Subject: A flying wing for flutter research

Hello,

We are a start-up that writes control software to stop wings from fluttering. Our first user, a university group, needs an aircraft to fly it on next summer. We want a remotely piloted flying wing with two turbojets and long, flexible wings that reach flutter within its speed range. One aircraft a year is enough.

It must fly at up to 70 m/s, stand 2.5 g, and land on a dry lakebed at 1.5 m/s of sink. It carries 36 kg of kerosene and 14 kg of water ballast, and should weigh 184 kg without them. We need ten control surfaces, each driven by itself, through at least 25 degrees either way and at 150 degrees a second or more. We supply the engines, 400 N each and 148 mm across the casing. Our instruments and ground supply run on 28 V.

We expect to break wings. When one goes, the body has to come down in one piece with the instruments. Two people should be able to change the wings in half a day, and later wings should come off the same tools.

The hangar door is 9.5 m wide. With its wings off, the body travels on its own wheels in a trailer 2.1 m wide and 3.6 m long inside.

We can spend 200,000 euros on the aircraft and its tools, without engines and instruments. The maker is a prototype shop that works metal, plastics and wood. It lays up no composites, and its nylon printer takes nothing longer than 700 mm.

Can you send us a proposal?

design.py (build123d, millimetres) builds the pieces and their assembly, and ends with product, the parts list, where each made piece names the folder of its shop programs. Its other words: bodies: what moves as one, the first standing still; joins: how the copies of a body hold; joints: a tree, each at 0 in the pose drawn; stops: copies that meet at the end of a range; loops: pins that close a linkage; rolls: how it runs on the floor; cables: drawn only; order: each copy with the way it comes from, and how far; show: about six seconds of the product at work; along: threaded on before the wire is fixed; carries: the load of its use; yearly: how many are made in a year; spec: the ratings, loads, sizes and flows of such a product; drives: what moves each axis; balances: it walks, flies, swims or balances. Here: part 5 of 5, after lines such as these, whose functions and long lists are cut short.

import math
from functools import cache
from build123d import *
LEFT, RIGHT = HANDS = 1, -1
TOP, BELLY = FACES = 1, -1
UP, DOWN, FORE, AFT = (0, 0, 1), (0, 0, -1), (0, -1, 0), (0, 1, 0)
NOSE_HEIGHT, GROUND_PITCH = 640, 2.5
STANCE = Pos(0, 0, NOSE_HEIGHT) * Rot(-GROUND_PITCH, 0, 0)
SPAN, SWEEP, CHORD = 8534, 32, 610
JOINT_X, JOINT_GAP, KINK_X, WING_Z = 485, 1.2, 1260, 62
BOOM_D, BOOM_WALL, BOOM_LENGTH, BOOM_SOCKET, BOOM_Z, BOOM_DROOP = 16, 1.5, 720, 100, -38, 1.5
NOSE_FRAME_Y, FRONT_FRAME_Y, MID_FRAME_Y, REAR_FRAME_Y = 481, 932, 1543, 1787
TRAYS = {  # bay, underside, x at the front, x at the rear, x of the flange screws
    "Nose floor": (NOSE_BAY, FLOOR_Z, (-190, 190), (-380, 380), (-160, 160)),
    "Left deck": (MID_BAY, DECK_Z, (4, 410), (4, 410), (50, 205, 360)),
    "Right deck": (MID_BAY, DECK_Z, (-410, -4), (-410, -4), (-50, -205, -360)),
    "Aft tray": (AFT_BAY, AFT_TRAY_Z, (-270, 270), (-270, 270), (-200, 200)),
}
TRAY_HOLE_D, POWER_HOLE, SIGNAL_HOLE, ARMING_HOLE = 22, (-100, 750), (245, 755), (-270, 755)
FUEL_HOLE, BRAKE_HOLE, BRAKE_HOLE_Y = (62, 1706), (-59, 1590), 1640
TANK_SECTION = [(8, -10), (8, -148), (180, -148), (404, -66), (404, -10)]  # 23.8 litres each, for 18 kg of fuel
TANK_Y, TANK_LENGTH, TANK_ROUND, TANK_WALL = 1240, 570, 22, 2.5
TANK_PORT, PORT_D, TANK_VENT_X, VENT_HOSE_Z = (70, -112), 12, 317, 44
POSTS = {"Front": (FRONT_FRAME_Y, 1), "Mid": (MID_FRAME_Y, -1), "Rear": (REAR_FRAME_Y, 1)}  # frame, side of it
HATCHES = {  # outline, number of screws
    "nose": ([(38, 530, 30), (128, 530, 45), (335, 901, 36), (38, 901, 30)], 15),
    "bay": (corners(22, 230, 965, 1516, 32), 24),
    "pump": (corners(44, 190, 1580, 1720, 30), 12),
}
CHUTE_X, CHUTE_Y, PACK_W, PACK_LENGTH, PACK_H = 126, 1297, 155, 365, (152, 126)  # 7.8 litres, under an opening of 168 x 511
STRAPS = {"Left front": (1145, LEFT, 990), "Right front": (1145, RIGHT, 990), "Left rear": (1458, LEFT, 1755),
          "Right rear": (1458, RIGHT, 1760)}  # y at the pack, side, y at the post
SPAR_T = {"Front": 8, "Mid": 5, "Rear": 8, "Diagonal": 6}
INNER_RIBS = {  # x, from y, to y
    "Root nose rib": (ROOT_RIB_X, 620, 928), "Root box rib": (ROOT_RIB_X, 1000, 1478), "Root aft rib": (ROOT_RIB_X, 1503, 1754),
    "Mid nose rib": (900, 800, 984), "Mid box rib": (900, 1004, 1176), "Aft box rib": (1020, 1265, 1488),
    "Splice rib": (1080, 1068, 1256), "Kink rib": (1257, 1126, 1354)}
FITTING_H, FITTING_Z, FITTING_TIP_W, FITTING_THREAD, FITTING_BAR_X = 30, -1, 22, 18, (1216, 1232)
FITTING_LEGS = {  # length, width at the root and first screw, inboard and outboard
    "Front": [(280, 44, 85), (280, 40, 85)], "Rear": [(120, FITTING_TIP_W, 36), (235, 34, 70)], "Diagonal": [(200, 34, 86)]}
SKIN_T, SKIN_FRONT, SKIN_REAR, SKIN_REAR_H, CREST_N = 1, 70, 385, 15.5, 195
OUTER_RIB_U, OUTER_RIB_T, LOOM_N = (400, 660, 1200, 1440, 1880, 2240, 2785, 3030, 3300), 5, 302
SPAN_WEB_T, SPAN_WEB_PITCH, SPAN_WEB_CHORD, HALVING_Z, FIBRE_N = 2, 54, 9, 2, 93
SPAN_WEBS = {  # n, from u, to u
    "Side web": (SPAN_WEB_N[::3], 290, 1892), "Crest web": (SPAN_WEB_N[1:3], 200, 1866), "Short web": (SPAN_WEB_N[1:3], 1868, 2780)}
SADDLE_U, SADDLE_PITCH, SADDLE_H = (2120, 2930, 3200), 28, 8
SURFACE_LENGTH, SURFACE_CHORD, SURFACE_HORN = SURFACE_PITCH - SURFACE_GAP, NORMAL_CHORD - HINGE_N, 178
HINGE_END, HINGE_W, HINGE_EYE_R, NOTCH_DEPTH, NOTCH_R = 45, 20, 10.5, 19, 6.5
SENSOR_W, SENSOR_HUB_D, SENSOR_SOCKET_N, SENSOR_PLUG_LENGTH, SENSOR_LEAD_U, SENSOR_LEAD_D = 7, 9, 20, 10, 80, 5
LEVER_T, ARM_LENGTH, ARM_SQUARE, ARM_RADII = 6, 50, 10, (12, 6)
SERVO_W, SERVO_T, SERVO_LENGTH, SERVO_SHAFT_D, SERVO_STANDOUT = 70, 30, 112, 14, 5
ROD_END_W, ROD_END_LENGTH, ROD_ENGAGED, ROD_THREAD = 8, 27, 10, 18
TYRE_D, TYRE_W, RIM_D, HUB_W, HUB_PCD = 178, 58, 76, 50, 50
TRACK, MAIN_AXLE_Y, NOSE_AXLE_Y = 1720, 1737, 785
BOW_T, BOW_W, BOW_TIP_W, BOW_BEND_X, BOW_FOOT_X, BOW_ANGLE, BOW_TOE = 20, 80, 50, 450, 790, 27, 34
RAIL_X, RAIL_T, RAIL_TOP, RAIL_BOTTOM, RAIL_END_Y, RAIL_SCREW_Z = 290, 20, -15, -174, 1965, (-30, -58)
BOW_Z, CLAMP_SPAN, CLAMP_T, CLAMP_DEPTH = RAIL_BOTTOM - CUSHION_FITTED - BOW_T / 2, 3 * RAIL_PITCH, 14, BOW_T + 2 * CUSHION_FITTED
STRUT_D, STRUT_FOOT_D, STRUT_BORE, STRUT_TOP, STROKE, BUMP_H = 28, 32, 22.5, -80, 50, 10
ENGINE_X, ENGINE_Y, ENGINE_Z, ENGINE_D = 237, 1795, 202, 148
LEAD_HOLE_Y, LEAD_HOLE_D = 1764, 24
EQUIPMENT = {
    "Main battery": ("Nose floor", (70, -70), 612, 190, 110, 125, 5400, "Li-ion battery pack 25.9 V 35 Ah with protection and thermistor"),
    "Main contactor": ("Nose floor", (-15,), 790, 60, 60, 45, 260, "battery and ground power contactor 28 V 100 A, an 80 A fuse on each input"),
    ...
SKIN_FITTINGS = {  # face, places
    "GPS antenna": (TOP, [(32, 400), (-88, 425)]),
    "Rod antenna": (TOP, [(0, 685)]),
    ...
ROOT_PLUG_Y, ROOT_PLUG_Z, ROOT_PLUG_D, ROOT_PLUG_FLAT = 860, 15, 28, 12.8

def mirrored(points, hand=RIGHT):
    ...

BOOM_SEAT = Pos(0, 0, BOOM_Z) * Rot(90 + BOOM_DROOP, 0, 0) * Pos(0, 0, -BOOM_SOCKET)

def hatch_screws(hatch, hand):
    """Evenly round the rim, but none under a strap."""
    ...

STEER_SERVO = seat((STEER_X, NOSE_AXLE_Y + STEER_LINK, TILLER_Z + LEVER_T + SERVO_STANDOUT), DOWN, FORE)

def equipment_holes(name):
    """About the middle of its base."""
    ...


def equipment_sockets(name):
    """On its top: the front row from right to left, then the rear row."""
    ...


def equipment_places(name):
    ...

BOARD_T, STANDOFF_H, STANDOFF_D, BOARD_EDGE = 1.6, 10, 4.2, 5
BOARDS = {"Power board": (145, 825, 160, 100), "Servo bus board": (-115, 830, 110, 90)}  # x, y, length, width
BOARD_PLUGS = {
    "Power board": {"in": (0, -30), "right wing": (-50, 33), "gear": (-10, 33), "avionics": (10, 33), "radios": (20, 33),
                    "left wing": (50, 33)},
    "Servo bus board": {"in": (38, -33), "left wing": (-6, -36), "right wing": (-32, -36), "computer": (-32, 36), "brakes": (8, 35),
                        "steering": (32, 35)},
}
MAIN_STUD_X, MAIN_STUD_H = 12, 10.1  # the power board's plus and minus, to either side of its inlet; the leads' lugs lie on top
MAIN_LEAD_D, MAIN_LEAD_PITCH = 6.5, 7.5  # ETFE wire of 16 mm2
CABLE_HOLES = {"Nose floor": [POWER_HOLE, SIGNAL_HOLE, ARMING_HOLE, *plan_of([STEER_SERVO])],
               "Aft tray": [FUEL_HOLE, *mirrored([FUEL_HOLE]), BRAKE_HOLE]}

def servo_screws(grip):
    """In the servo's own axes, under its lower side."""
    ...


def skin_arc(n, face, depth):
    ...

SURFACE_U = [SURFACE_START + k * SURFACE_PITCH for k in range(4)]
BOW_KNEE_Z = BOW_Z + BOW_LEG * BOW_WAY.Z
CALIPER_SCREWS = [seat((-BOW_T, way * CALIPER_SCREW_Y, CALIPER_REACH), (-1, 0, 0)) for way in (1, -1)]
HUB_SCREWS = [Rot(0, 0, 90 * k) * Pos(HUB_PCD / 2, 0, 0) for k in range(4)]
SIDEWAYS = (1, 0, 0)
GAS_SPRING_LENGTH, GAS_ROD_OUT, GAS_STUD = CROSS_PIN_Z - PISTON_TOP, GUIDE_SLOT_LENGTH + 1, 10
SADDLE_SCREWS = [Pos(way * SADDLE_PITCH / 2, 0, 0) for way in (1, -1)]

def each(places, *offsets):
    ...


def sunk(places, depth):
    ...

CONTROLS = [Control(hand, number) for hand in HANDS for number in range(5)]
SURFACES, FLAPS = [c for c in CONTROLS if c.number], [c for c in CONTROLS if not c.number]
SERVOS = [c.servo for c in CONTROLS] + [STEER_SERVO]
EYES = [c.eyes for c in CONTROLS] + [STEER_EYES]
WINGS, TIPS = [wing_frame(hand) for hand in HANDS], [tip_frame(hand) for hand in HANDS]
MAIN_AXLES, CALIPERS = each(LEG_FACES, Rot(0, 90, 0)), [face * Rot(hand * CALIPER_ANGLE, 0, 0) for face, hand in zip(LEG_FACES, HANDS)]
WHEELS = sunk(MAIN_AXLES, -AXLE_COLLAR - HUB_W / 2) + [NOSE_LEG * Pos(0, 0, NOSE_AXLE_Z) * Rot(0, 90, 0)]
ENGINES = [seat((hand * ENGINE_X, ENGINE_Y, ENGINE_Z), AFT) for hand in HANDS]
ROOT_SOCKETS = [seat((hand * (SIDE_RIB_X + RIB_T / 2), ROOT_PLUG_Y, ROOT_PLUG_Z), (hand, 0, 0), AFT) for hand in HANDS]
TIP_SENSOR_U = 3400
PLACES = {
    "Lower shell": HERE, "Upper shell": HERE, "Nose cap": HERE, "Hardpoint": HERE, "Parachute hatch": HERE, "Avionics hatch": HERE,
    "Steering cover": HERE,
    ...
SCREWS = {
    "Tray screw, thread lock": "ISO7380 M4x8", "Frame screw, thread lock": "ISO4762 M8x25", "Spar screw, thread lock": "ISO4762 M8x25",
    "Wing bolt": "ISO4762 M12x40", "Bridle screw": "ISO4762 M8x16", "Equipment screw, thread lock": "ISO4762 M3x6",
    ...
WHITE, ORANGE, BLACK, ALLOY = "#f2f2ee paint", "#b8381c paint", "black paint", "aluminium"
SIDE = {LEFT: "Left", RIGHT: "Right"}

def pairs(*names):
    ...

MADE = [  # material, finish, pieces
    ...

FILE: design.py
    ("PA12", "light grey plastic", ["Hardpoint", "Servo frame",
                                    *pairs("nose flange", "bay flange", "pump flange", "pylon doubler", "flap servo frame")]),
    ("PA12", "light grey paint", ["Water tank"]),  # epoxy paint seals the pores
    ("PA6-GF30", WHITE, ["Control surface", "Inner flap"]),
    ("PA6", "#d9c98f plastic", ["Fuel tank"]),
    ("aluminium 6061-T6", ALLOY, ["Nose bulkhead", "Nose keel", "Centre keel", "Fore rib", "Side rib", "Aft rib", "Engine rib", "Bay wall",
                                  "Root aft rib", "Kink rib", "Boom",
                                  "Winglet bracket", "Strut housing", "Engine mount", "Surface sleeve", "Flap sleeve"]),
    ("aluminium 7075-T6", "#9aa86a paint", pairs("outer front spar", "outer rear spar")),
    ("aluminium 6061-T6", WHITE, ["Tip rail"]),
    ("aluminium 6061-T6", ORANGE, ["Gear rail"]),
    ("aluminium 6061-T6", BLACK, ["Engine cradle"]),
    ("aluminium 7075-T6", BLACK, ["Main gear bow"]),
    ("aluminium 5052-H32", ALLOY, list(TRAYS)),
    ("aluminium 7075-T6", ALLOY, ["Front frame", "Mid frame", "Rear frame", "Kink fitting", "Nose fork",
                                  *(f"{post} {part} post" for post in POSTS for part in ("body", "wing")),
                                  *pairs("inner front spar", "inner mid spar", "inner rear spar", "inner diagonal spar")]),
    ("aluminium 7075-T6", "black anodised aluminium",
     ["Hinge bracket", "Hinge shoe", "Surface horn", "Flap horn", "Servo arm", "Gear clamp", "Tiller"]),
    ("stainless steel 304", "stainless steel", ["Engine band", "Steering rod", "Hinge pin", "Heat shield", "Disc spacer"]),
    ("stainless steel 304", "blackened steel", ["Pushrod"]),
    ("stainless steel 303", "stainless steel", ["Axle spacer", "Bearing spacer", "Strut collar"]),
    ("stainless steel 420", "stainless steel", ["Brake disc"]),
    ("alloy steel 42CrMo4", "zinc steel", ["Main axle", "Nose axle"]),
    ("alloy steel 42CrMo4", "chrome", ["Nose piston", "Nose strut"]),
    ("rubber EPDM", "black rubber", ["Gear cushion"]),
    ("FR4", "green plastic", list(BOARDS)),
    ("aluminium 6061-T6", ALLOY, ["Nose former"]),
    ("mild steel S235", "zinc steel", ["Ballast plate"]),
    ("foam", "#e8e4d0 plastic", ["Winglet foam", "Winglet nose foam"]),
]


def thread(d, start, end, male=False):
    return {"male": male, "d": d, "pitch": {3: 0.5, 4: 0.7, 5: 0.8, 8: 1.25, 28: 1}[d], "from": list(start), "to": list(end)}


def tapped(d, places, start, end):
    return [thread(d, (p * Pos(0, 0, -start)).position, (p * Pos(0, 0, -end)).position) for p in places]


def unit(name, grams, finish, material, threads=()):
    return {"bought": name, "grams": grams, "finish": finish, "material": material, **({"threads": list(threads)} if threads else {})}


SERVO = "brushless servo actuator 28 V, 14 N m rated, 28 N m peak, 300:1 steel gears, absolute encoder"
TURBOJET = "turbojet engine 400 N, 98000 rpm, with starter motor, speed sensor and thermocouple"
ENCODER = "hollow shaft magnetic angle encoder 5 V, with push-on magnet hub and latching plug"
WHEEL = "aircraft wheel 178 x 58 with pneumatic tyre"
GAS_SPRING = "damped gas spring 22 x 10, stroke 55, 1300 N"  # 1750 N closed: it stores 76 J over the leg's stroke
# Screws without thread lock or a locknut are bought with a nylon patch (DIN 267-28): they come out in service, or lie
# beside polycarbonate, which thread lock crazes.
BOUGHT = {
    **{name: {"bought": size} for name, size in SCREWS.items()},
    **{name: {"bought": "INSERT M4x6"} for name in ("Hatch insert", "Hardpoint insert", "Pylon insert", "Cover insert",
            "Flap cover insert")},
    **{name: {"bought": size} for name, size in {
        "Standoff": "STANDOFF M3x10", "Bracket nut": "ISO7040 M6", "Winglet nut": "ISO7040 M6",
        "Leg nut": "ISO7040 M12",
        "Axle nut": "ISO7040 M12", "Rod nut": "ISO4035 M5", "Shear pin": "ISO2338 10x30",
        "Surface horn washer": "ISO7089 M4", "Flap horn washer": "ISO7089 M4",
        "Wheel bearing inner": "BEARING 6002", "Wheel bearing outer": "BEARING 6002"}.items()},
    **{name: unit(row[7], row[6], "#2a4f8f plastic" if "battery" in name else "dark grey paint", "aluminium")
       for name, row in EQUIPMENT.items()},
    **{f"{name} strap": unit(f"parachute bridle, aramid webbing 38 mm with steel end plate, {name.lower()} leg", 150, "#3a3d45 plastic",
                             "fabric") for name in STRAPS},
    **{name: unit("blind rivet nut M4, flush head", 1.5, "zinc steel", "steel", [thread(4, (0, 0, 0), (0, 0, -10))])
       for name in ("Body rivet nut", "Wing rivet nut")},
    "Parachute pack": unit(EQUIPMENT["Parachute container"][7], 8100, "dark grey plastic", "nylon"),
    "Battery stud": unit("slotted shoulder screw DIN 923 M4 x 3", 2, "zinc steel", "steel", [thread(4, (0, 0, 0), (0, 0, -6), male=True)]),
    "Body accelerometer": unit("accelerometer 5 V, 10 g range", 25, ALLOY, "aluminium"),
    "Tip accelerometer": unit("accelerometer 5 V, 25 g range", 25, ALLOY, "aluminium"),  # bonded into the closed wing
    "Servo case": unit(SERVO, 780, "dark grey paint", "aluminium", tapped(4, servo_screws(0), 0, SERVO_T)),
    "Servo output": unit(SERVO, 40, "stainless steel", "steel", tapped(4, [Pos(0, 0, SERVO_STANDOUT + LEVER_T)], 0.3, 14)),
    "Arm washer": unit("large washer 4.3 x 15 x 1", 1.3, "stainless steel", "stainless steel"),
    "Winglet washer": unit("large washer ISO 7093 M6", 2.8, "stainless steel", "stainless steel"),
    "Cross pin": unit("grooved pin ISO 8740 6 x 40", 9, "zinc steel", "steel"),
    "Guide pin": unit("grooved pin ISO 8742 6 x 30", 7, "zinc steel", "steel"),
    "Engine tape": unit("self-adhesive glass fibre heat tape 20 x 1.5", 15, "white plastic", "glass fibre"),
    "Rod end": unit("rod end M5 female, PTFE lined", 17, "blackened steel", "steel", [thread(5, (0, 0, ROD_END_LENGTH), (0, 0, 13))]),
    "Shoulder screw": unit("shoulder screw 5 x 8, M4, class 12.9", 4, "blackened steel", "steel",
                           [thread(4, (0, 0, -ROD_END_W), (0, 0, -ROD_END_W - 8), male=True)]),
    "Hinge bearing": unit("spherical plain bearing GE5C 5 x 14 x 6", 4, "stainless steel", "steel"),
    "Pin keeper": unit("spring pin ISO 8752 2 x 26", 0.4, "stainless steel", "stainless steel"),
    "Hinge encoder": unit(ENCODER, 5, "black plastic", "plastic"),
    "Encoder hub": unit(ENCODER, 1, "dark grey plastic", "plastic"),
    "Encoder plug": unit(ENCODER, 1, "white plastic", "plastic"),
    "Engine case": unit(TURBOJET, 1950, "stainless steel", "stainless steel"),
    "Engine cowl": unit(TURBOJET, 520, "#6b2f8f paint", "aluminium"),
    "Engine starter": unit(TURBOJET, 230, "#3c3c44 paint", "aluminium"),
    "Engine nozzle": unit(TURBOJET, 250, "#7a6654 paint", "stainless steel"),
    "Engine rotor": unit(TURBOJET, 750, "stainless steel", "steel"),
    "Tyre": unit(WHEEL, 650, "black rubber", "rubber"),
    "Wheel hub": unit(WHEEL, 450, "dark grey paint", "aluminium", tapped(4, HUB_SCREWS, HUB_W / 2, HUB_W / 2 - 14)),
    "Brake caliper": unit("electric disc brake caliper 28 V, 40 N m", 260, BLACK, "aluminium",
                          tapped(5, CALIPER_SCREWS, BOW_T, BOW_T + 13)),
    "Strut bush": unit("flanged sintered bronze bush 28 x 36 x 22", 72, "bronze", "sintered bronze"),
    "Slide bush": unit("PTFE-lined wrapped bush ISO 3547 20 x 23 x 20", 15, "bronze", "bronze"),
    "Strut boot": unit("adhesive-lined heat-shrink sleeve 40 / 13", 9, "black rubber", "rubber"),
    "Bump ring": unit("rubber buffer ring 20 x 32 x 10, 90 Shore A", 6, "black rubber", "rubber NBR"),
    "Gas spring body": unit(GAS_SPRING, 130, "blackened steel", "steel"),
    "Gas spring rod": unit(GAS_SPRING, 45, "chrome", "steel", [thread(8, (0, 0, 0), (0, 0, -GAS_STUD), male=True)]),
    "Air data probe": unit("air data probe with alpha and beta vanes", 170, "stainless steel", "aluminium"),
    "Pilot camera": unit("bullet video camera 28 V 2 W", 80, "black plastic", "aluminium"),
    "Wing camera": unit("video camera on a stalk 28 V 3 W", 220, BLACK, "aluminium"),
    "GPS antenna": unit("GPS patch antenna", 110, "light grey plastic", "plastic"),
    "Rod antenna": unit("UHF termination antenna", 60, "black plastic", "plastic"),
    "Link antenna": unit("low profile command antenna", 90, "dark grey plastic", "plastic"),
    "Tail antenna": unit("GPS timing antenna", 120, "white plastic", "plastic"),
    "Blade antenna": unit("L band telemetry blade antenna", 80, "white plastic", "plastic"),
    "Video antenna": unit("C band video antenna", 60, "light grey plastic", "plastic"),
    "Ground power socket": unit("ground power socket 28 V 80 A, keyed", 70, "stainless steel", "aluminium"),
    "Root socket": unit("keyed circular connector MIL-DTL-38999 size 15", 35, "#55603f paint", "aluminium",
                        [thread(ROOT_PLUG_D, (0, 0, 0), (0, 0, -18), male=True)]),
    # The plug is mated on its service loop before the wing is pushed home.
    "Root plug": unit("keyed circular connector MIL-DTL-38999 size 15", 45, "#55603f paint", "aluminium"),
    "Socket nut": unit("connector jam nut M28 x 1", 5, "#55603f paint", "aluminium", [thread(ROOT_PLUG_D, (0, 0, 0), (0, 0, 4))]),
    "Tank fitting": unit("spin-weld tank fitting for 6 mm tube", 5, "#d9c98f plastic", "PA6"),
    "Tank vent": unit("spin-weld float vent valve for 6 mm tube", 8, "#d9c98f plastic", "PA6"),
    "Fuel coupling": unit("flush self-sealing fuelling coupling for 6 mm tube", 18, ALLOY, "aluminium"),
    "Fuel vent": unit("flush vent fitting for 6 mm tube", 8, ALLOY, "aluminium"),
    "Loom saddle": unit("cable tie saddle with two M3 inserts", 4, "white plastic", "PA6", tapped(3, SADDLE_SCREWS, 0, SADDLE_H)),
    "Water cap": unit("filler neck 18 mm with screw cap", 20, "brass", "brass"),
    "Water filler cap": unit("filler neck 18 mm with vented screw cap", 20, "brass", "brass"),
    "Master switch": unit("sealed rotary switch 28 V 5 A, battery - off - ground", 30, "red plastic", "plastic"),
    "Arming switch": unit("sealed three-pole key switch 28 V 10 A, safe - run - armed", 40, "red plastic", "plastic"),
    **{name: unit("rubber grommet 22 x 17", 2, "black rubber", "rubber NBR") for name in ("Tray grommet", "Frame grommet")},
    "Spar grommet": unit("rubber grommet 5 x 3", 0.2, "black rubber", "rubber NBR"),
}


def at(place):
    """A point or a place in aircraft axes, as a point over the ground."""
    return [round(v, 3) for v in (STANCE * (place if isinstance(place, Location) else Pos(place))).position]


def toward(way):
    """A direction, or the z of a place, likewise."""
    way = way.z_axis.direction if isinstance(way, Location) else Vector(way)
    return [round(v, 6) for v in way.normalized().rotate(Axis.X, -GROUND_PITCH)]


def copies(name, index=0, shares=1):
    """The copies of a piece, or one of equal shares of them."""
    count = len(PLACES[name]) // shares
    return [f"{name}-{index * count + k + 1}" for k in range(count)]


def one(name, index=0):
    return f"{name}-{index + 1}"


def place_of(copy):
    name, _, number = copy.rpartition("-")
    return PLACES[name][int(number) - 1]


def put(names, way=None, travel=40):
    step = {"put": [names] if isinstance(names, str) else names}
    return {**step, "from": toward(way), "travel": travel} if way else step


def lead_in(names, *moves):
    """Several straight moves, from its place outward."""
    return {**put(names), "path": [[round(v, 4) for v in Vector(move).rotate(Axis.X, -GROUND_PITCH)] for move in moves]}


def drive_in(names, travel=30):
    """Screws, pins and inserts, each along its own axis."""
    ways = {}
    for name in names:
        ways.setdefault(tuple(toward(place_of(name))), []).append(name)
    return [{"put": some, "from": list(way), "travel": travel} for way, some in ways.items()]


def group(name, work, way, travel):
    return [{"group": name, "steps": work}, put("@" + name, way, travel)]


def joined(names, others, how="glue"):
    return [[a, b, how] for a in ([names] if isinstance(names, str) else names) for b in ([others] if isinstance(others, str) else others)]


def paired_up(names, others, how="glue"):
    """Each of the first with its own of the second."""
    return [[name, others[k * len(others) // len(names)], how] for k, name in enumerate(names)]


def control_parts(control):
    """Surface, horn, and the horn's sleeves, washers and screws."""
    kind, piece, family = ("Surface", "Control surface", SURFACES) if control.number else ("Flap", "Inner flap", FLAPS)
    k = family.index(control)
    return [one(piece, k), one(f"{kind} horn", k),
            *(copies(f"{kind} {name}", k, len(family)) for name in ("sleeve", "horn washer", "horn screw, thread lock"))]


def hinge(name, on, place, axis, limit=None):
    return {"name": name, "type": "hinge", "on": on, "moves": name, "at": at(place), "axis": toward(axis),
            **({"range": [-limit, limit]} if limit else {})}


LINKED = [c.name for c in CONTROLS] + ["nose steering"]
WHEEL_NAMES = ["left wheel", "right wheel", "nose wheel"]
ENGINE_NAMES = ["left engine", "right engine"]
SURFACE_TRAVEL, STEER_TRAVEL, SERVO_TRAVEL = 30, 25, 48

bodies = {
    "airframe": [],
    **{c.name: [*control_parts(c)[:2], *sum(control_parts(c)[2:], []), *copies("Hinge pin", k, 10), *copies("Pin keeper", k, 10),
                one("Encoder hub", k)] for k, c in enumerate(CONTROLS)},
    "nose steering": ["Nose strut-1", "Tiller-1", "Gas spring body-1", "Cross pin-1", "Strut collar-1", "Strut boot-1",
                      *copies("Slide bush"), *copies("Tiller screw, thread lock")],
    "nose spring": ["Nose piston-1", "Nose fork-1", "Gas spring rod-1", "Nose axle-1", "Axle nut-3", "Bearing spacer-3", "Bump ring-1",
                    *copies("Guide pin"), *copies("Axle spacer", 1, 2), *copies("Wheel bearing inner", 2, 3)],
    **{name: [one("Tyre", k), one("Wheel hub", k), *copies("Wheel bearing outer", k, 3)] for k, name in enumerate(WHEEL_NAMES)},
    **{name: [one("Engine rotor", k)] for k, name in enumerate(ENGINE_NAMES)},
}
for k, name in enumerate(WHEEL_NAMES[:2]):
    bodies[name] += [one("Brake disc", k), one("Disc spacer", k), *copies("Disc screw, thread lock", k, 2)]
RODS = copies("Pushrod") + copies("Steering rod")
for k, name in enumerate(LINKED):
    bodies[name].append(one("Shoulder screw", 2 * k + 1))
    bodies[f"{name} servo"] = [*(one(piece, k) for piece in ("Servo output", "Servo arm", "Arm washer", "Arm screw, thread lock")),
                               one("Pinch screw, thread lock", k), one("Shoulder screw", 2 * k)]
    bodies[f"{name} rod"] = [RODS[k], *copies("Rod end", k, 11), *copies("Rod nut", k, 11)]

joints = [
    *(hinge(c.name, "airframe", c.hinges[0], -c.base.x_axis.direction, SURFACE_TRAVEL) for c in CONTROLS),  # positive: trailing edge down
    hinge("nose steering", "airframe", PLACES["Strut housing"][0], UP, STEER_TRAVEL),
    {"name": "nose spring", "type": "slide", "on": "nose steering", "moves": "nose spring", "at": at(PLACES["Gas spring rod"][0]),
     "axis": toward(UP),
     "range": [0, STROKE], "holds_by": ["Gas spring body-1", "Gas spring rod-1"]},  # it keeps no setting, but springs back
    *(hinge(f"{name} servo", "airframe", servo, servo, SERVO_TRAVEL) for name, servo in zip(LINKED, SERVOS)),
    *(hinge(f"{name} rod", f"{name} servo", eyes[0], eyes[0]) for name, eyes in zip(LINKED, EYES)),  # ball ends
    *(hinge(name, on, wheel, (1, 0, 0)) for name, on, wheel in zip(WHEEL_NAMES, ("airframe", "airframe", "nose spring"), WHEELS)),
    *(hinge(name, "airframe", engine * Pos(0, 0, 200), AFT) for name, engine in zip(ENGINE_NAMES, ENGINES)),
]

SHELLS = ["Upper shell-1", "Lower shell-1"]
FRAMES = ["Nose bulkhead-1", "Front frame-1", "Mid frame-1", "Rear frame-1"]
TANK_CRADLES = ["Front tank cradle-1", "Rear tank cradle-1"]
FLANGES = [f"{SIDE[hand]} {hatch} flange-1" for hatch in HATCHES for hand in HANDS]
FLUSH_PANELS = [*map(one, pairs("fuel panel", "oval panel", "tail panel"))]
WINGLET_FOAMS = ["Winglet foam", "Winglet nose foam"]
UNDER_DECK = [*FLANGES, *FLUSH_PANELS, "Hardpoint-1", *map(one, pairs("pylon doubler"))]


def on_face(names, face):
    return [name for name in names if face * place_of(name).z_axis.direction.Z > 0]


# "glue" is elastic polyurethane on polycarbonate and epoxy between metals and laminates, with a fillet along every plate's edge.
joins = [
    *joined(FRAMES + ["Centre keel-1", "Nose former-1"] + copies("Fore rib") + copies("Side rib"), SHELLS), [*SHELLS, "glue"],
    *joined(copies("Nose keel"), FRAMES[:2]), *joined(copies("Fore rib"), FRAMES[1]),
    *joined(["Centre keel-1", *copies("Side rib")], FRAMES[1:3]), *joined(copies("Aft rib"), FRAMES[2:]),
    *joined(copies("Nose keel") + TANK_CRADLES, SHELLS[1]),
    *joined(UNDER_DECK + copies("Bay wall") + copies("Aft rib") + [f"{name} strap-1" for name in STRAPS], SHELLS[0]),
    *paired_up(copies("Bay wall"), ["Left deck-1", "Right deck-1"]),
    *joined(TANK_CRADLES, ["Centre keel-1", *copies("Fuel tank")]), *joined(copies("Seam batten"), SHELLS),
    *(j for name in ("Tank fitting", "Tank vent") for j in paired_up(copies(name), copies("Fuel tank"), "weld")),
    *paired_up(copies("Body accelerometer"), FRAMES[::3]),
    *paired_up(copies("Tray grommet"), [one(name) for name, spots in CABLE_HOLES.items() for _ in spots]),
    *joined(copies("Frame grommet"), FRAMES[2]),
    *joined(copies("Engine rib"), [FRAMES[3], SHELLS[1]]), *paired_up(copies("Engine rib"), [*map(one, pairs("pylon doubler"))]),
    *(j for post, frame_copy in zip(POSTS, FRAMES[1:]) for j in joined(copies(f"{post} body post"), frame_copy)),
    *joined(["Boom-1", "Pilot camera-1"], "Nose cap-1"), *joined("Air data probe-1", "Boom-1"),
    *(j for name, (face, _) in SKIN_FITTINGS.items() for j in joined(copies(name), SHELLS[face == BELLY])),
    *(j for face, shell_copy in zip(FACES, SHELLS) for j in joined(on_face(copies("Body rivet nut"), face), shell_copy, "crimp")),
    # Inserts are melted in, and standoffs clinched
    *paired_up(copies("Hatch insert"), [f"{SIDE[hand]} {hatch} flange-1" for hatch in HATCHES for hand in HANDS
                                        for _ in hatch_screws(hatch, hand)], "press"),
    *joined(copies("Hardpoint insert"), "Hardpoint-1", "press"),
    *paired_up(copies("Pylon insert"), [*map(one, pairs("pylon doubler"))], "press"),
    *joined(copies("Standoff"), "Nose floor-1", "press"),
    *paired_up(copies("Engine tape"), copies("Engine case")), *paired_up(copies("Engine band"), copies("Engine tape"), "clamp"),
    *joined(copies("Gear cushion"), "Main gear bow-1"),
    *paired_up(copies("Cover insert"), copies("Servo frame"), "press"),
    *paired_up(copies("Flap cover insert"), [*map(one, pairs("flap servo frame"))], "press"),
    *(j for name in ("Water cap", "Water filler cap") for j in paired_up(copies(name), copies("Water tank"))),
    *paired_up(copies("Water tank"), copies("Root box rib")),
    *(j for name in ("Winglet core", *WINGLET_FOAMS) for j in paired_up(copies("Winglet face"), copies(name))),
    *paired_up(copies("Wheel bearing outer"), copies("Wheel hub"), "press"), *joined(copies("Strut bush"), "Strut housing-1", "press"),
    *joined("Cross pin-1", ["Strut collar-1", "Nose strut-1"], "press"), *joined(copies("Guide pin"), "Nose piston-1", "press"),
    *joined(copies("Slide bush"), "Nose strut-1", "press"), *joined("Strut boot-1", "Nose strut-1"), *joined("Bump ring-1", "Nose fork-1"),
    *paired_up(copies("Servo arm"), copies("Servo output"), "clamp"),
    *paired_up(copies("Shear pin"), [one(f"{post} body post", k) for k in (0, 1) for post in POSTS], "press"),
]
for k, control in enumerate(CONTROLS):
    (surface, _, sleeves, _, _), brackets = control_parts(control), copies("Hinge bracket", k, 10)
    pins = copies("Hinge pin", k, 10)
    joins += joined(sleeves, surface) + joined(one("Hinge encoder", k), brackets[1]) + joined(one("Encoder hub", k), pins[1], "press")
    joins += paired_up(copies("Hinge bearing", k, 10), brackets, "press") + paired_up(copies("Pin keeper", k, 10), pins, "press")
    joins += joined(copies("Pin keeper", k, 10), surface, "press")
for k, side in enumerate(SIDE.values()):
    inner, outer = ([f"{side} {part} {face} skin-1" for face in ("upper", "lower")] for part in ("inner", "outer"))
    spars = [f"{side} outer front spar-1", f"{side} outer rear spar-1"]
    noses = [f"{side} kink leading edge-1", f"{side} tip leading edge-1", one("Short leading edge", k), *copies("Long leading edge", k, 2)]
    joins += [[*inner, "glue"], *joined([f"{side} inner {spar.lower()} spar-1" for spar in SPAR_T] + [one(rib, k) for rib in INNER_RIBS],
                                        inner)]
    joins += joined(spars + copies("Outer rib", k, 2) + [f"{side} tip cap-1"], outer) + joined(copies("Outer rib", k, 2), spars)
    joins += joined(f"{side} flap servo frame-1", inner[1]) + joined(copies("Servo frame", k, 2),
            outer[1]) + paired_up(copies("Tip accelerometer", k, 2), spars)
    joins += joined(one("Kink fitting", k), spars + [f"{side} inner {spar.lower()} spar-1" for spar in FITTING_LEGS])
    joins += joined([one("Closing rib", k), *(copy for name in SPAN_WEBS for copy in copies(name, k, 2))], outer)
    joins += joined(one("Closing rib", k), one("Kink rib", k)) + joined(one("Front wing post", k), f"{side} inner diagonal spar-1")
    joins += [[one(f"{post} wing post", k), f"{side} inner {post.lower()} spar-1", "glue"] for post in POSTS]
    joins += joined(one("Tip rail", k), outer[0])
    grommets = copies("Spar grommet", k, 2)
    joins += joined(grommets[0], f"{side} inner rear spar-1") + joined(grommets[1:], spars[1])
    joins += joined(noses, spars[0]) + joined([one("Kink trailing edge", k), one("Tip trailing edge", k)], spars[1])
    joins += [j for face, panel in zip(FACES, inner) for j in joined(on_face(copies("Wing rivet nut", k, 2), face), panel, "crimp")]


def arm_steps(k):
    work = [put(one(piece, k), SERVOS[k], 20) for piece in ("Servo arm", "Arm washer", "Arm screw, thread lock")]
    return work + drive_in([one("Pinch screw, thread lock", k)], 20)


def rod_steps(k):
    ends, nuts = copies("Rod end", k, 11), copies("Rod nut", k, 11)
    work = [put(RODS[k]), *(put(name, -place_of(name).z_axis.direction) for name in nuts + ends)]
    return group(f"{LINKED[k]} rod", work, EYES[k][0], 20) + drive_in(copies("Shoulder screw", k, 11))


def surface_steps(control):
    """A surface goes on, and comes off, with its two brackets."""
    k, (surface, tee, sleeves, washers, screws) = CONTROLS.index(control), control_parts(control)
    aft, up, along = control.hinges[0].y_axis.direction, control.base.z_axis.direction, control.base.x_axis.direction * control.hand
    work = [put(surface), put(sleeves, up, 50), put(tee, -up), put(washers, up), put(screws, up, 50)]
    for bracket, bearing, extra in zip(copies("Hinge bracket", k, 10), copies("Hinge bearing", k, 10),
                                       ([], [put([one(name, k) for name in ("Hinge encoder", "Encoder hub", "Encoder plug")], -along)])):
        work += group(bracket.lower().replace("-", " "), [put(bracket), *drive_in([bearing]), *extra], -aft, 40)
    work += drive_in(copies("Hinge pin", k, 10), 150) + drive_in(copies("Pin keeper", k, 10), 40)
    return group(control.name, work, aft, 50) + drive_in(copies("Hinge screw", k, 10))


def servo_steps(control):
    k = CONTROLS.index(control)
    if control.number:
        n = SURFACES.index(control)
        cover, inner, outer = one("Servo cover", n), copies("Servo screw, thread lock", n, 8), copies("Cover screw", n, 8)
    else:
        n = FLAPS.index(control)
        cover, inner, outer = f"{SIDE[control.hand]} flap servo cover-1", copies("Flap servo screw, thread lock", n,
                2), copies("Flap cover screw", n, 2)
    down = -control.hub.z_axis.direction
    work = [put([one("Servo case", k), one("Servo output", k)]), *arm_steps(k), put(cover, down, 60), *drive_in(inner)]
    return group(f"{control.name} servo", work, DOWN, 80) + drive_in(outer) + rod_steps(k)


def wing_steps(hand):
    k, side, out = HANDS.index(hand), SIDE[hand], (hand, 0, 0)
    aft, along = WINGS[k].y_axis.direction, WINGS[k].x_axis.direction * hand
    controls = CONTROLS[5 * k:5 * k + 5]

    def spliced(post):
        work = []
        for part in ("Outer", "Inner"):
            screws = copies(f"{part} splice screw, thread lock", 2 * k + list(FITTING_LEGS).index(post), 4)
            work += [put(f"{side} {part.lower()} {post.lower()} spar-1", place_of(screws[0]), 50), *drive_in(screws)]
        return work

    def posted(post):
        return [put(one(f"{post} wing post", k), (-hand, 0, 0), 60),
                *drive_in(copies("Spar screw, thread lock", 3 * k + list(POSTS).index(post), 6))]

    sensors, brackets = copies("Tip accelerometer", k, 2), copies("Winglet bracket", k, 2)
    diagonal = [put(f"{side} inner diagonal spar-1", UP, 150), *drive_in(copies("Diagonal splice screw, thread lock", k, 2))]
    front = [put(copies("Outer rib", k, 2), -aft), *spliced("Front"), *posted("Front"), put(sensors[0], aft, 50),
             *drive_in(copies("Diagonal root screw, thread lock", k, 2))]
    rear = [*spliced("Rear"), *posted("Rear"), put(sensors[1], -aft), put([one("Kink trailing edge", k), one("Tip trailing edge", k)], aft),
            put(copies("Hinge shoe", k, 2), controls[0].hinges[0].y_axis.direction),
            *drive_in(copies("Shoe screw, thread lock", k, 2) + copies("Spar grommet", k, 2))]
    inner_lower = [put(f"{side} inner lower skin-1"), put(f"{side} flap servo frame-1", UP), *drive_in(copies("Flap cover insert", k, 2))]
    outer_lower = [put(f"{side} outer lower skin-1"), put(copies("Servo frame", k, 2), UP), *drive_in(copies("Cover insert", k, 2))]
    outer_upper = [put(f"{side} outer upper skin-1"), put(copies("Loom saddle", k, 2), DOWN), *drive_in(copies("Saddle screw", k, 2)),
                   put(one("Tip rail", k), UP)]
    winglet = [put(one("Winglet core", k)), put([one(name, k) for name in WINGLET_FOAMS], out),
               *(put(face, (way, 0, 0)) for face, way in zip(copies("Winglet face", k, 2), (1, -1)))]
    work = [
        put(one("Kink fitting", k)), *diagonal, *rear, *front,
        *group(f"{side} outer lower skin", outer_lower, DOWN, 60), *group(f"{side} inner lower skin", inner_lower, DOWN, 150),
        *group(f"{side} mid spar", [put(f"{side} inner mid spar-1"), *posted("Mid")], UP, 250),
        *group(f"{side} water tank", [put(one("Root box rib", k)), put(one("Water tank", k), (-hand, 0, 0))], UP, 250),
        put([one(rib, k) for rib in INNER_RIBS if rib != "Root box rib"], UP, 250),
        put([one("Closing rib", k), *(copy for name in SPAN_WEBS for copy in copies(name, k, 2))], UP, 80),
        put(f"{side} inner upper skin-1", UP, 200), *group(f"{side} outer upper skin", outer_upper, UP, 60),
        *drive_in([copy for name in ("Skin screw", "Small skin screw", "Wing rivet nut", "Water cap", "Water filler cap")
                   for copy in copies(name, k, 2)]),
        put([f"{side} kink leading edge-1", f"{side} tip leading edge-1", one("Short leading edge", k),
             *copies("Long leading edge", k, 2)], FORE, 100),
        put(f"{side} tip cap-1", along, 120),
        *(step for c in controls for step in surface_steps(c) + servo_steps(c)),
        put(copies("Winglet nut", k, 2), out), put(brackets[::2], UP), put(brackets[1::2], DOWN),
        *drive_in(copies("Bracket bolt", k, 2), 90), *drive_in(copies("Bracket nut", k, 2)),
        *group(f"{side} winglet", winglet, out, 40), put(copies("Winglet washer", k, 2), out), *drive_in(copies("Winglet screw", k, 2), 45),
    ]
    bolts = [lead_in(copies("Wing bolt", k, 2)[n::2], (50 * hand, 0, 0), (0, 0, 150 * face)) for n, face in enumerate(FACES)]
    return group(f"{side} wing", work, out, 100) + bolts


def wheel_steps(k, way, travel):
    out = WHEELS[k].z_axis.direction
    rings = list(zip(copies("Wheel bearing inner", k, 3), copies("Wheel bearing outer", k, 3)))
    work = [put([one("Wheel hub", k), one("Tyre", k)]), put(list(rings[0]), -out), put(one("Bearing spacer", k), out, 60),
            put(list(rings[1]), out)]
    if k < 2:
        work += [put(one("Disc spacer", k), -out), put(one("Brake disc", k), -out), *drive_in(copies("Disc screw, thread lock", k, 2))]
    return group(WHEEL_NAMES[k], work, way, travel)


def engine_steps(k):
    work = [put([one(f"Engine {part}", k) for part in ("case", "cowl", "starter", "nozzle", "rotor")]),
            {**put(copies("Engine tape", k, 2)), "in_place": "wound"}]
    return group(ENGINE_NAMES[k], work, UP, 100)


frame_work = [
    put(FRAMES[1]), put(copies("Nose keel") + copies("Fore rib"), FORE), put(FRAMES[0], FORE),
    put(["Centre keel-1", *copies("Side rib")], AFT),
    put(FRAMES[2], AFT), put(copies("Aft rib"), AFT), put(FRAMES[3], AFT), put(copies("Engine rib"), AFT),
    *(put(copies(f"{post} body post"), (0, side, 0)) for post, (_, side) in POSTS.items()),
    *drive_in(copies("Frame screw, thread lock") + copies("Shear pin") + copies("Body accelerometer") + copies("Frame grommet")),
    *group("strut housing", [put("Strut housing-1"), *drive_in(copies("Strut bush"))], UP, 160),
    *drive_in(copies("Housing screw, thread lock")),
    put(["Servo case-11", "Servo output-11"], UP, 200), *drive_in(copies("Steering servo screw, thread lock")),
    *(put([one("Root socket", k), one("Root plug", k)], socket, 30) for k, socket in enumerate(ROOT_SOCKETS)),
    *drive_in(copies("Socket nut")), put(TANK_CRADLES, DOWN, 150),
]
deck_work = [
    put(SHELLS[0]), put(FLANGES + FLUSH_PANELS, DOWN, 250), *drive_in(copies("Hatch insert")),
    *group("hardpoint", [put("Hardpoint-1"), *drive_in(copies("Hardpoint insert"))], DOWN, 150),
    *(step for k, side in enumerate(SIDE.values())
      for step in group(f"{side} doubler", [put(f"{side} pylon doubler-1"), *drive_in(copies("Pylon insert", k, 2))], DOWN, 150)),
]
nose_leg_work = [
    put("Nose strut-1"), *(put(bush, DOWN, 120) for bush in copies("Slide bush")), put("Tiller-1", DOWN, 110),
    *drive_in(copies("Tiller screw, thread lock")), put("Nose piston-1", DOWN, 120),
    put(["Gas spring body-1", "Gas spring rod-1"], UP, 170), *drive_in(["Guide pin-1"], 40), put("Strut boot-1", DOWN, 180),
    put("Bump ring-1", DOWN), put("Nose fork-1", DOWN), *drive_in(["Guide pin-2"], 40),
    *wheel_steps(2, DOWN, 150), put(copies("Axle spacer", 1, 2), DOWN, 30), put("Nose axle-1", (-1, 0, 0), 110), *drive_in(["Axle nut-3"]),
]
THROUGH_HATCHES = ["Main battery", "Engine battery", "Termination battery", "Parachute rocket", "Parachute container"]
BUILT_IN = [name for name in EQUIPMENT if name not in THROUGH_HATCHES]


def equipment_screws(names):
    owners = [name for name in EQUIPMENT for _ in equipment_places(name) for _ in equipment_holes(name)]
    return [copy for copy, owner in zip(copies("Equipment screw, thread lock"), owners) if owner in names]


def skin_fittings(face):
    return drive_in([copy for name, (side, _) in SKIN_FITTINGS.items() if side == face for copy in copies(name)])


# Each loom is laid before its skin is closed
order = [
    put(SHELLS[1]), *skin_fittings(BELLY), *group("frames", frame_work, UP, 300), put(copies("Gear rail"), DOWN, 150),
    *(lead_in(name, place_of(name).z_axis.direction * 30, (0, 0, 300)) for name in copies("Rail screw, thread lock")[::-1]),
    *group("nose leg", nose_leg_work, DOWN, 200), put("Strut collar-1", UP, 300), lead_in("Cross pin-1", (50, 0, 0), (0, 0, 300)),
    *arm_steps(10), *rod_steps(10),
    *(lead_in(one("Seam batten", k), (-15 * hand, 15, 0), (0, 0, 200)) for k, hand in enumerate(HANDS)),
    *(step for k in (0, 1) for step in group(f"fuel tank {k + 1}",
                                             [put(one("Fuel tank", k)), *drive_in([*copies("Tank fitting", k, 2), one("Tank vent", k)])],
                                             UP, 400)),
    *group("nose floor", [put("Nose floor-1"), put(copies("Standoff"), DOWN)], UP, 300), put([one(name) for name in TRAYS][1:], UP, 300),
    *drive_in(copies("Tray screw, thread lock") + copies("Tray grommet")),
    put(copies("Engine mount"), UP, 200), *drive_in(copies("Mount screw, thread lock") + copies("Battery stud")),
    put(copies("Bay wall"), UP, 200), put([copy for name in [*BUILT_IN, *BOARDS] for copy in copies(name)], UP, 300),
    *drive_in(equipment_screws(BUILT_IN) + copies("Board screw, thread lock")), put("Nose former-1", UP, 200),
    *group("upper shell", deck_work + skin_fittings(TOP), UP, 250), *drive_in(copies("Body rivet nut")),
    *group("bow", [put("Main gear bow-1"), put(copies("Gear cushion", 0, 2), UP), put(copies("Gear cushion", 1, 2), DOWN)], DOWN, 40),
    put(copies("Gear clamp"), DOWN), *drive_in(copies("Clamp screw"), 50), *drive_in(copies("Main axle"), 50), *drive_in(copies("Leg nut")),
    *wheel_steps(0, WHEELS[0], 120), *wheel_steps(1, WHEELS[1], 120), *drive_in(copies("Axle spacer", 0, 2)),
    *drive_in(copies("Axle nut")[:2]),
    put(copies("Brake caliper"), CALIPERS[0]), *drive_in(copies("Caliper screw"), 35),
    put([*map(one, pairs("pylon"))], UP, 110), *drive_in(copies("Pylon screw")), put(copies("Heat shield"), UP),
    put(copies("Engine cradle"), UP), *drive_in(copies("Cradle screw")),
    *engine_steps(0), *engine_steps(1), put(copies("Engine band"), UP, 100), *drive_in(copies("Band screw, thread lock")),
    *wing_steps(LEFT), *wing_steps(RIGHT),
    *(lead_in(one("Main battery", k), (0, 12, 0), (0, 0, 60), (45 * hand, 143, 0), (0, 0, 250)) for k, hand in enumerate(HANDS)),
    put([*copies("Engine battery"), "Termination battery-1"], UP, 300), put(["Parachute container-1", "Parachute pack-1"], UP, 300),
    put("Parachute rocket-1", UP, 300), *drive_in(equipment_screws(THROUGH_HATCHES)),
    put(["Parachute hatch-1", "Avionics hatch-1", *map(one, pairs("nose hatch", "pump hatch"))], UP),
    *drive_in(copies("Hatch screw") + copies("Hardpoint screw")),
    put([f"{name} strap-1" for name in STRAPS], UP, 100), *drive_in(copies("Bridle screw"), 20),
    *(put([*map(one, pairs(name))], way, 100)
      for name, way in (("upper fairing nose", UP), ("upper fairing tail", UP), ("lower fairing nose", DOWN))),
    *(lead_in(f"{SIDE[hand]} lower fairing tail-1", (0, 0, -50), (130 * hand, 0, 0), (0, 900, 0)) for hand in HANDS),
    lead_in("Steering cover-1", (0, 0, -60), (0, 90, 0), (300, 0, 0)), *drive_in(copies("Fairing screw")),
    *(put(name, FORE, 60) for name in copies("Ballast plate")), *drive_in(copies("Ballast screw, thread lock")),
    put("Nose cap-1", FORE), *drive_in(copies("Nose cap screw"), 40), put("Pilot camera-1", FORE, 70), put("Boom-1", BOOM_SEAT, 120), put("Air data probe-1", BOOM_SEAT),
]


def cable(d, finish, *points):
    """Straight runs in the airframe; each corner is bent to three and a half diameters, as far as the runs allow."""
    points = [p.position if isinstance(p, Location) else Vector(p) for p in points]
    runs = [b - a for a, b in zip(points, points[1:])]
    through = [(points[0], runs[0])]
    for corner, before, after in zip(points[1:], runs, runs[1:]):
        setback = min(max(3.5 * d * math.tan(math.radians(before.get_angle(after)) / 2), d), 0.48 * before.length, 0.48 * after.length)
        through += [(corner - before.normalized() * setback, before), (corner + after.normalized() * setback, after)]
    return {"d": d, "finish": finish, "through": [["airframe", at(p), toward(way)] for p, way in [*through, (points[-1], runs[-1])]]}


def rising(place, z):
    return [place.position, Vector(place.position.X, place.position.Y, z)]


def socket(name, number, z, hand=LEFT):
    """Out of a unit's socket, and up to z."""
    return rising(PLACES[name][HANDS.index(hand)] * equipment_sockets(name)[number], z)


def plug(board, name, z, high=0):
    return rising(PLACES[board][0] * Pos(*BOARD_PLUGS[board][name], BOARD_T + high), z)


def stub(name, start, end, index=0):
    """Along the axis of a fitting."""
    return each([PLACES[name][index]], Pos(0, 0, start), Pos(0, 0, end))


def lead(d, finish, start, *rest):
    """From one end over the points between to the other; both ends are given from their sockets outward."""
    return cable(d, finish, *start, *rest[:-1], *rest[-1][::-1])


POWER, LOOM, COAX, HOSE = "red rubber", "white plastic", "black rubber", "#c8a23a plastic"

def main_leads(pole):
    """Plus (1) or minus (-1) of the 80 A circuit: a single core, beside that of the other pole."""
    half = pole * MAIN_LEAD_PITCH / 2

    def beside(points, way, distance=half):
        return [point + Vector(way).normalized() * distance for point in points]

    def arch(start, end):
        way = (end[0] - start[0]).cross(Vector(UP))
        return [*beside(start, way), *beside(end[::-1], way)]

    batteries = [arch(socket("Main battery", 1, 130, hand), socket("Main contactor", k, 130)) for hand, k in ((LEFT, 1), (RIGHT, 0))]
    under_floor = [*(place.position for place in stub("Ground power socket", -24, -70)), Vector(*POWER_HOLE, -110)]
    ground = beside(under_floor, SIDEWAYS) + arch([Vector(*POWER_HOLE, 50)], socket("Main contactor", 3, 50))
    board = [*beside(socket("Main contactor", 5, 68 + half), SIDEWAYS, -half),
             *beside(plug("Power board", "in", 68 + half, MAIN_STUD_H)[::-1], SIDEWAYS, pole * MAIN_STUD_X)]
    return [cable(MAIN_LEAD_D, POWER if pole > 0 else COAX, *points) for points in (*batteries, ground, board)]


def from_arming_switch(lane, z):
    """Up through the nose floor."""
    return [*stub("Arming switch", -18, -45), *[(ARMING_HOLE[0] + lane, ARMING_HOLE[1], height) for height in (-95, z)]]


def from_probe(x, y, number):
    """One of three lines side by side through the boom, to the air data unit. These and the pilot camera's lead are laid 150 longer
    than drawn, so that the nose cap comes forward."""
    lane = 36 + 6 * number
    return [*each(stub("Air data probe", -30, -BOOM_LENGTH - 60), Pos(x, y, 0)), (-110, 465, lane), (-145, 515, lane), (-240, 740, lane),
            *socket("Air data unit", number, lane)[::-1]]


def wing_loom(hand):
    """From the root plug to each servo, hinge encoder and tip accelerometer, side by side in the ribs' holes"""
    k, side = HANDS.index(hand), SIDE[hand].lower()
    flap, *surfaces = CONTROLS[5 * k:5 * k + 5]
    breakout = (hand * 640, ROOT_PLUG_Y, 22)
    service_loop = mirrored([(497, ROOT_PLUG_Y, 15), (497, 735, 15), (578, 735, 20), (578, ROOT_PLUG_Y, 22)], hand)  # 170 of slack

    def wing(u, n, z):
        return WINGS[k] * Pos(hand * u, n, z)

    def trunk(angle, radius, u):
        n, z = radius * math.cos(math.radians(angle)), radius * math.sin(math.radians(angle))
        lane, over = 2 * n + 1.3 * z, WING_Z + FITTING_Z + FITTING_H / 2 + 3  # fanned out over the kink fitting's cross bar
        inboard = [(680 - n, ROOT_PLUG_Y + n, 30 + z), (700 - n, 995 + n, 36 + z), (960, 1130 + n, 48 + z), (1170, 1240 + lane, over),
                   (1285, 1300 + lane, over)]
        return [breakout, *mirrored(inboard, hand), wing(290, LOOM_N + n, 4 + z), wing(u, LOOM_N + n, 2 + z)]

    def encoder(control, reach):
        """It lies slack behind the spar, so that the surface draws back far enough to pull the plug."""
        slack = [(SENSOR_LEAD_U, reach, 0), (SENSOR_LEAD_U, 28, 0), (45, 24, 5)]
        return [*each(control.hinges[1:], *[Pos(-hand * u, -n, z) for u, n, z in slack]),
                *stub("Encoder plug", 2 * SENSOR_PLUG_LENGTH + 3, SENSOR_PLUG_LENGTH, CONTROLS.index(control))]

    def fibre(face):
        """Bonded to the inside of a skin, behind the front spar, out to the tip."""
        z = skin_arc(FIBRE_N, face, SKIN_T + 0.6)[1]
        return [*trunk(180, 4, 0)[:-2], wing(190, 130, 18 * face), wing(300, FIBRE_N, z), wing(TIP_SENSOR_U, FIBRE_N, z)]

    def servo(control, reach):
        return sunk([control.servo], SERVO_LENGTH + 8 + reach) + sunk([control.servo], SERVO_LENGTH + 8)

    def to_flap(z):
        return [breakout, *mirrored([(665, ROOT_PLUG_Y + 16, z), (690, 1060, z), (630, 1385, z), (681, 1472, z)], hand)]

    loom = [cable(5, LOOM, *to_flap(14), (hand * 618, 1522, 10), *servo(flap, 45)), cable(2.5, LOOM, *to_flap(32), *encoder(flap, 100))]
    for n, (control, u) in enumerate(zip(surfaces, SURFACE_U)):
        loom.append(cable(5, LOOM, *trunk(180 + 90 * n, 8, u + 18), *servo(control, 32)))
        loom.append(cable(2.5, LOOM, *trunk(45 + 90 * n, 9, u + SURFACE_LENGTH - HINGE_END - SENSOR_LEAD_U - 20), *encoder(control, 70)))
    for n, reach in enumerate((60, 35)):
        loom.append(cable(2.5, LOOM, *trunk(90 + 180 * n, 1.3, TIP_SENSOR_U - 60), *stub("Tip accelerometer", reach, 17, 2 * k + n)))
    loom += [cable(11, LOOM, PLACES["Root plug"][k] * Pos(0, 0, 36), *service_loop, breakout), *(cable(1, HOSE, *fibre(f)) for f in FACES)]
    root = stub("Root socket", -18, -66, k)
    return loom + [lead(8, POWER, plug("Power board", f"{side} wing", ROOT_PLUG_Z), root),
                   lead(4, LOOM, plug("Servo bus board", f"{side} wing", 28), root)]


def engine_leads(hand):
    """Fuel from the coupling through the tank to the burner, the tank's vent, and the control unit's leads."""
    k = HANDS.index(hand)
    inner, outer = (0, 1) if hand == LEFT else (1, 0)

    def own(name, number, z):
        return socket(name, number, z, hand)

    def to_engine(x, z):
        """Up through the deck ahead of the pylon, into the front of the cowl."""
        return mirrored([(ENGINE_X + x, ENGINE_Y + 60, ENGINE_Z - 62), (ENGINE_X + x, LEAD_HOLE_Y, ENGINE_Z - 62),
                         (ENGINE_X + x, LEAD_HOLE_Y, z)], hand)

    return [
        lead(6, HOSE, stub("Fuel coupling", -24, -70, k), stub("Tank fitting", 12, 60, 2 * k + 1)),
        lead(6, HOSE, rising(PLACES["Tank vent"][k] * Pos(0, 0, 12), VENT_HOSE_Z), (hand * TANK_VENT_X, MID_FRAME_Y + 50, VENT_HOSE_Z),
             stub("Fuel vent", -14, -50, k)),
        lead(6, HOSE, stub("Tank fitting", -8, -40, 2 * k), [(hand * TANK_PORT[0], TANK_Y + 160, TANK_SECTION[1][1] + TANK_WALL + 3)]),  # pick-up
        lead(6, HOSE, stub("Tank fitting", 12, 60, 2 * k), *mirrored([(FUEL_HOLE[0], FUEL_HOLE[1], -108), (*FUEL_HOLE, 78)], hand),
             socket("Header tank", 2 + outer, 78)),
        lead(6, HOSE, socket("Header tank", outer, 58), (hand * 60, 1588, 58), own("Fuel pump", 0, 58)),
        lead(6, HOSE, own("Fuel pump", 1, 30), (hand * 186, 1715, 30), own("Fuel valve", 0, 30)),
        lead(6, HOSE, own("Fuel valve", 1, 20), to_engine(-5, 20)),
        lead(5, POWER, own("Engine battery", 1, 45), own("Engine relay", inner, 45)),
        lead(5, POWER, own("Engine relay", outer, 5), (hand * 264, 1650, 5), own("Engine controller", outer, 5)),
        lead(6, POWER, own("Engine controller", 2 + outer, 35), to_engine(5, 35)),
        lead(3, POWER, own("Engine controller", 2 + inner, -6), *mirrored([(205, 1690, -6), (186, 1690, -48)], hand),
             mirrored([(186, 1662.5, -48)], hand)),
        lead(3, POWER, own("Engine controller", 2 + inner, 2), *mirrored([(180, 1728, 2), (180, 1728, -52)], hand),
             mirrored([(152, 1728, -52)], hand)),
        lead(4, LOOM, socket("Flight computer", 7 - k, 125), (-60 - 6 * k, 1180, 125), (-60 - 6 * k, 1520, 84), (-60 - 6 * k, 1575, 80),
             own("Engine controller", inner, 70)),
        lead(3, POWER, socket("Termination receiver", 3 + k, 60), (300, 780, 60), (300, 912, 50), (-44 - 5 * k, 912, 80),
             (-44 - 5 * k, 1500, 70), (-44 - 5 * k, 1565, 66), *mirrored([(275, 1565, 50), (275, 1690, 20)], hand),
             own("Engine relay", 2 + outer, 12)),
    ]


def brake_leads(hand):
    """Signals and supply side by side: aft along the avionics bay, out through the belly, and down the front of the leg."""
    def route(lane):
        edge, z = MAIN_AXLE_Y - BOW_W / 2 - 4, 63 + 3 * hand
        outside = [(4, BRAKE_HOLE_Y + lane, -112 + lane), (4, BRAKE_HOLE_Y + lane, -200 + lane), (150, 1650, -235 + lane),
                   (RAIL_X, 1660, -192 + lane), (BOW_BEND_X, edge, BOW_Z + lane), (BOW_FOOT_X - 30, edge + 13, BOW_KNEE_Z + 17 + lane)]
        return [(-198 + lane, 900, z + 7), (-198 + lane, 960, z + 7), (-212 + lane, 985, z + 7), (-212 + lane, 1505, z + 3),
                (-185 + lane, 1570, z - 3), *[(BRAKE_HOLE[0] + 3 * hand, BRAKE_HOLE[1] + lane, height) for height in (20, -92)],
                *mirrored(outside, hand), [CALIPERS[HANDS.index(hand)] * Pos(BOW_T / 2 + lane, hand * y, 54) for y in (24, 56)]]

    return [lead(4, COAX, plug("Servo bus board", "brakes", 60 + 3 * hand), *route(-2.5)),
            lead(4, COAX, plug("Power board", "gear", 20 + 3 * hand), (100, 895, 30 + 3 * hand), *route(2.5))]


# - 28 V main, 46 A working and 78 A peak: two main batteries or the 80 A ground socket, each behind its 80 A fuse, main
#   contactor, power board, with a core of 16 mm2 for each pole.
#   The board's fused branches: 7.5 A for each of the eleven servos (3.3 A rated, 6.5 A peak; a pair of cores
#   each, in the wings by the root plugs); brakes 5 A; servo bus board 2 A; avionics 7.5 A (flight computer, and from it the
#   inertial unit, recorder, interrogator, command receiver, air data unit and its vanes); radios 5 A (transmitters and cameras).
# - 5 V, 3 x 0.5 A: the servo bus board's short-circuit-proof converters. One feeds its four RS-422 ports (0.2 A), and one the five
#   hinge encoders and two accelerometers of each wing (0.1 A). Each servo and brake holds its own driver.
#   The wings' sensors share the servos' RS-422 line
# - 10 V, 15 A for each engine: its battery feeds its control unit through the engine relay, and that the starter, pump, valve
#   and sensors.
# - 26 V termination, 3 A: a battery and receiver of their own; the receiver holds both engine relays in. The pilot's stop command
#   drops them, which stops the pumps and lets the valves shut, and then fires the parachute.
#   Arming switch: "safe" cuts the receiver, and with it both engines; only "armed" unshorts and connects the igniter.
#   The master switch opens the contactor, which cuts every servo.
cables = [
    *main_leads(1), *main_leads(-1),
    lead(3, LOOM, stub("Master switch", -18, -45), *[(POWER_HOLE[0], POWER_HOLE[1] + 6, z) for z in (-110, 20)], (-15, 756, 20),
         socket("Main contactor", 2, 20)),
    lead(4, POWER, plug("Power board", "gear", -10), (-65, 852, -10), plug("Servo bus board", "in", -10)),
    lead(4, POWER, plug("Power board", "gear", 0), rising(STEER_SERVO * Pos(0, 3, -SERVO_LENGTH - 8), 0)),
    lead(5, POWER, plug("Power board", "avionics", 80), (-98, 880, 112), (-98, 960, 112), socket("Flight computer", 3, 135)),
    lead(5, POWER, plug("Power board", "radios", 60), (310, 890, 70), socket("Telemetry transmitter", 0, 80)),
    lead(4, POWER, socket("Telemetry transmitter", 3, 75), socket("Video transmitter", 1, 75)),
    lead(4, LOOM, plug("Servo bus board", "computer", 104), (-116, 960, 104), socket("Flight computer", 2, 130)),
    lead(4, LOOM, plug("Servo bus board", "steering", 0), rising(STEER_SERVO * Pos(0, -3, -SERVO_LENGTH - 8), 0)),
    lead(4, LOOM, socket("Air data unit", 3, 70), (-160, 900, 104), (-155, 960, 104), socket("Flight computer", 0, 130)),
    lead(4, LOOM, socket("Command receiver", 1, 45), (-134, 900, 92), (-134, 960, 96), socket("Flight computer", 1, 135)),
    lead(5, LOOM, socket("Flight computer", 5, 130), socket("Inertial unit", 0, 130)),
    lead(5, LOOM, socket("Flight computer", 4, 130), (-170, 1300, 125), socket("Data recorder", 0, 118)),
    lead(4, LOOM, socket("Data recorder", 3, 108), (-225, 1420, 90), (-275, 1400, 90), socket("Strain interrogator", 1, 95)),
    lead(4, LOOM, socket("Data recorder", 1, 118), (-205, 1300, 112), (-190, 960, 100), (-190, 908, 105), (295, 908, 82), (295, 1040, 84),
         socket("Telemetry transmitter", 2, 84)),
    *(lead(2, HOSE, socket("Strain interrogator", 0, 80), (-330, 905, 70), stub("Root socket", -18, -45, k)) for k in (0, 1)),  # strain fibres
    lead(2.5, LOOM, stub("Body accelerometer", 17, 40), (-20, 438, 85), (-20, 720, 85), (-70, 900, 100), (-70, 1440, 100),
         socket("Data recorder", 4, 100)),
    lead(2.5, LOOM, stub("Body accelerometer", 17, 40, 1), (-110, 1830, 10), (-110, 1765, 20), (-116, 1560, 88), (-116, 1520, 88),
         socket("Data recorder", 4, 100)),
    lead(3, COAX, stub("Tail antenna", -8, -18), (0, 2060, 5), (-95, 1850, 10), (-95, 1765, 20), (-95, 1560, 88), (-95, 1520, 88),
         socket("Data recorder", 5, 100)),
    lead(4, POWER, from_arming_switch(-5, 30), socket("Termination battery", 0, 30)),
    lead(5, POWER, from_arming_switch(0, -30), (-140, 728, -30), (150, 728, -30), (160, 690, 10),
         socket("Termination receiver", 0, 10)),  # supply, and firing line back
    lead(3, POWER, from_arming_switch(5, 42), (-300, 790, 42), (-300, 918, 36), (CHUTE_X, 918, 60), (CHUTE_X, 960, 60),
         [(CHUTE_X, 999, 60)]),  # igniter
    lead(3, COAX, socket("Termination receiver", 1, 100), (100, 685, 148), stub("Rod antenna", -8, -30)),
    lead(3, COAX, socket("Command receiver", 0, 85), (60, 900, 105), (58, 950, 105), (30, 985, 110), (30, 1020, 157), stub("Link antenna", -8, -31)),
    *(lead(3, COAX, stub("GPS antenna", -8, -45, k), (x, 500, 92), (x, 900, 114), (x, 1270, 114), socket("Inertial unit", 3 - k, 114))
      for k, x in enumerate((-78, -84))),
    lead(3, COAX, stub("Blade antenna", -8, -35), (0, 680, -135), (60, 680, -135), (SIGNAL_HOLE[0], SIGNAL_HOLE[1] + 5, -110),
         (SIGNAL_HOLE[0], SIGNAL_HOLE[1] + 5, 55), (335, 900, 62),
         socket("Telemetry transmitter", 1, 70)),
    lead(3, COAX, stub("Video antenna", -8, -50), (100, 450, -110), (110, 520, -110), (SIGNAL_HOLE[0], SIGNAL_HOLE[1] - 5, -110),
         (SIGNAL_HOLE[0], SIGNAL_HOLE[1] - 5, 65), (290, 900, 80), (290, 1090, 80),
         socket("Video transmitter", 0, 80)),
    lead(3, COAX, stub("Pilot camera", 0, -22), (10, 150, -30), (112, 465, 40), (145, 515, 40), (280, 900, 56), (280, 1170, 68),
         socket("Video transmitter", 2, 68)),
    lead(3, COAX, each(PLACES["Wing camera"], Pos(0, -5, -7), Pos(0, -30, -9)), (160, 1830, 0), (160, 1755, 0), (300, 1700, 5),
         (450, 1655, 5), (380, 1610, 20), (170, 1575, 66), (170, 1522, 66), (232, 1522, 66),
         (232, 1450, 75), (290, 1420, 75), socket("Video transmitter", 3, 75)),
    cable(4, HOSE, *from_probe(-2.2, -1, 0)),  # pitot
    cable(4, HOSE, *from_probe(2.2, -1, 1)),  # static
    cable(3, LOOM, *from_probe(0, 2.5, 2)),  # supply and signals of both vanes
    *(each_lead for hand in HANDS for each_lead in [*wing_loom(hand), *engine_leads(hand), *brake_leads(hand)]),
]


def elevons(flap, *surfaces, mirror=1):
    return {c.name: (flap, *surfaces)[c.number] * (1 if c.hand == LEFT else mirror) for c in CONTROLS}


def engines(turns):
    return {name: 360 * turns for name in ENGINE_NAMES}


product = {
    "name": "Flexible-wing research aircraft (fixed-wing UAV)",
    "yearly": 1,
    "pieces": {**{name: {"folder": name.lower().replace(" ", "_"), "material": material, "finish": finish}
                  for material, finish, names in MADE for name in names}, **BOUGHT},
    "bodies": bodies,
    "joins": joins,
    "joints": joints,
    "stops": [{"joint": "nose spring", "at": end, "between": [stop, "Nose strut-1"]}
              for end, stop in ((0, "Guide pin-1"), (STROKE, "Bump ring-1"))],
    "loops": [{"between": [f"{name} rod", name], "at": at(eyes[1]), "axis": toward(eyes[1])} for name, eyes in zip(LINKED, EYES)],
    "drives": [  # the linkage multiplies the servo's torque by 66 / 50 at a surface and by 57 / 50 at the nose leg
        *({"joint": c.name, "by": [one("Servo case", k), one("Servo output", k)], "rated": 18, "peak": 36, "speed": 200}
          for k, c in enumerate(CONTROLS)),
        {"joint": "nose steering", "by": ["Servo case-11", "Servo output-11"], "rated": 15, "peak": 31, "speed": 60},
        # the turbine gives its compressor about 100 kW
        *({"joint": name, "by": [one("Engine case", k), one("Engine rotor", k)], "rated": 10, "peak": 12, "speed": 98000 * 6}
          for k, name in enumerate(ENGINE_NAMES)),
    ],
    "rolls": {"along": list(FORE), "wheels": [[name, one("Tyre", k)] for k, name in enumerate(WHEEL_NAMES)]},
    "balances": True,
    "carries": [{"on": copies("Fuel tank"), "newtons": 355}, {"on": copies("Water tank"), "newtons": 140}],  # 36 kg of fuel, 14 kg of water
    "cables": cables,
    "order": order,
    "show": [
        {"move": {**engines(2), **elevons(28, 28, 28, 28, 28)}, "seconds": 0.8},
        {"move": {**engines(5), **elevons(-28, -28, -28, -28, -28), "nose steering": 22}, "seconds": 0.9},
        {"move": {**engines(9), **elevons(10, 16, 20, 24, 28, mirror=-1), "nose steering": -22}, "seconds": 0.9},
        {"move": {**engines(14), **elevons(0, 0, 0, 0, 0), "nose steering": 0, "roll": 300}, "seconds": 0.8},
        {"move": {**engines(20), **elevons(18, -18, 18, -18, 18), "roll": 800}, "seconds": 0.8, "steady": True},
        {"move": {**engines(26), **elevons(-18, 18, -18, 18, -18), "roll": 1500}, "seconds": 0.8, "steady": True},
        {"move": {**engines(34), **elevons(-8, -8, -12, -15, -15), "roll": 2600}, "seconds": 1, "steady": True},
    ],
    "spec": {
        "grams": 184000,
        "size": [SPAN, None, None], "volts": 28, "use": "outdoor",
        "loads": [{"on": one("Engine case", k), "newtons": 400, "way": toward(FORE), "at": at(engine * Pos(0, 0, 200))}
                  for k, engine in enumerate(ENGINES)],
        "flows": [{"of": "kerosene", "bar": 0.1, "in": at(front * Pos(0, 0, 10)), "out": at(rear * Pos(0, 0, 10)), "bore": 4}
                  for rear, front in (PLACES["Tank fitting"][:2], PLACES["Tank fitting"][2:])],
    },
}
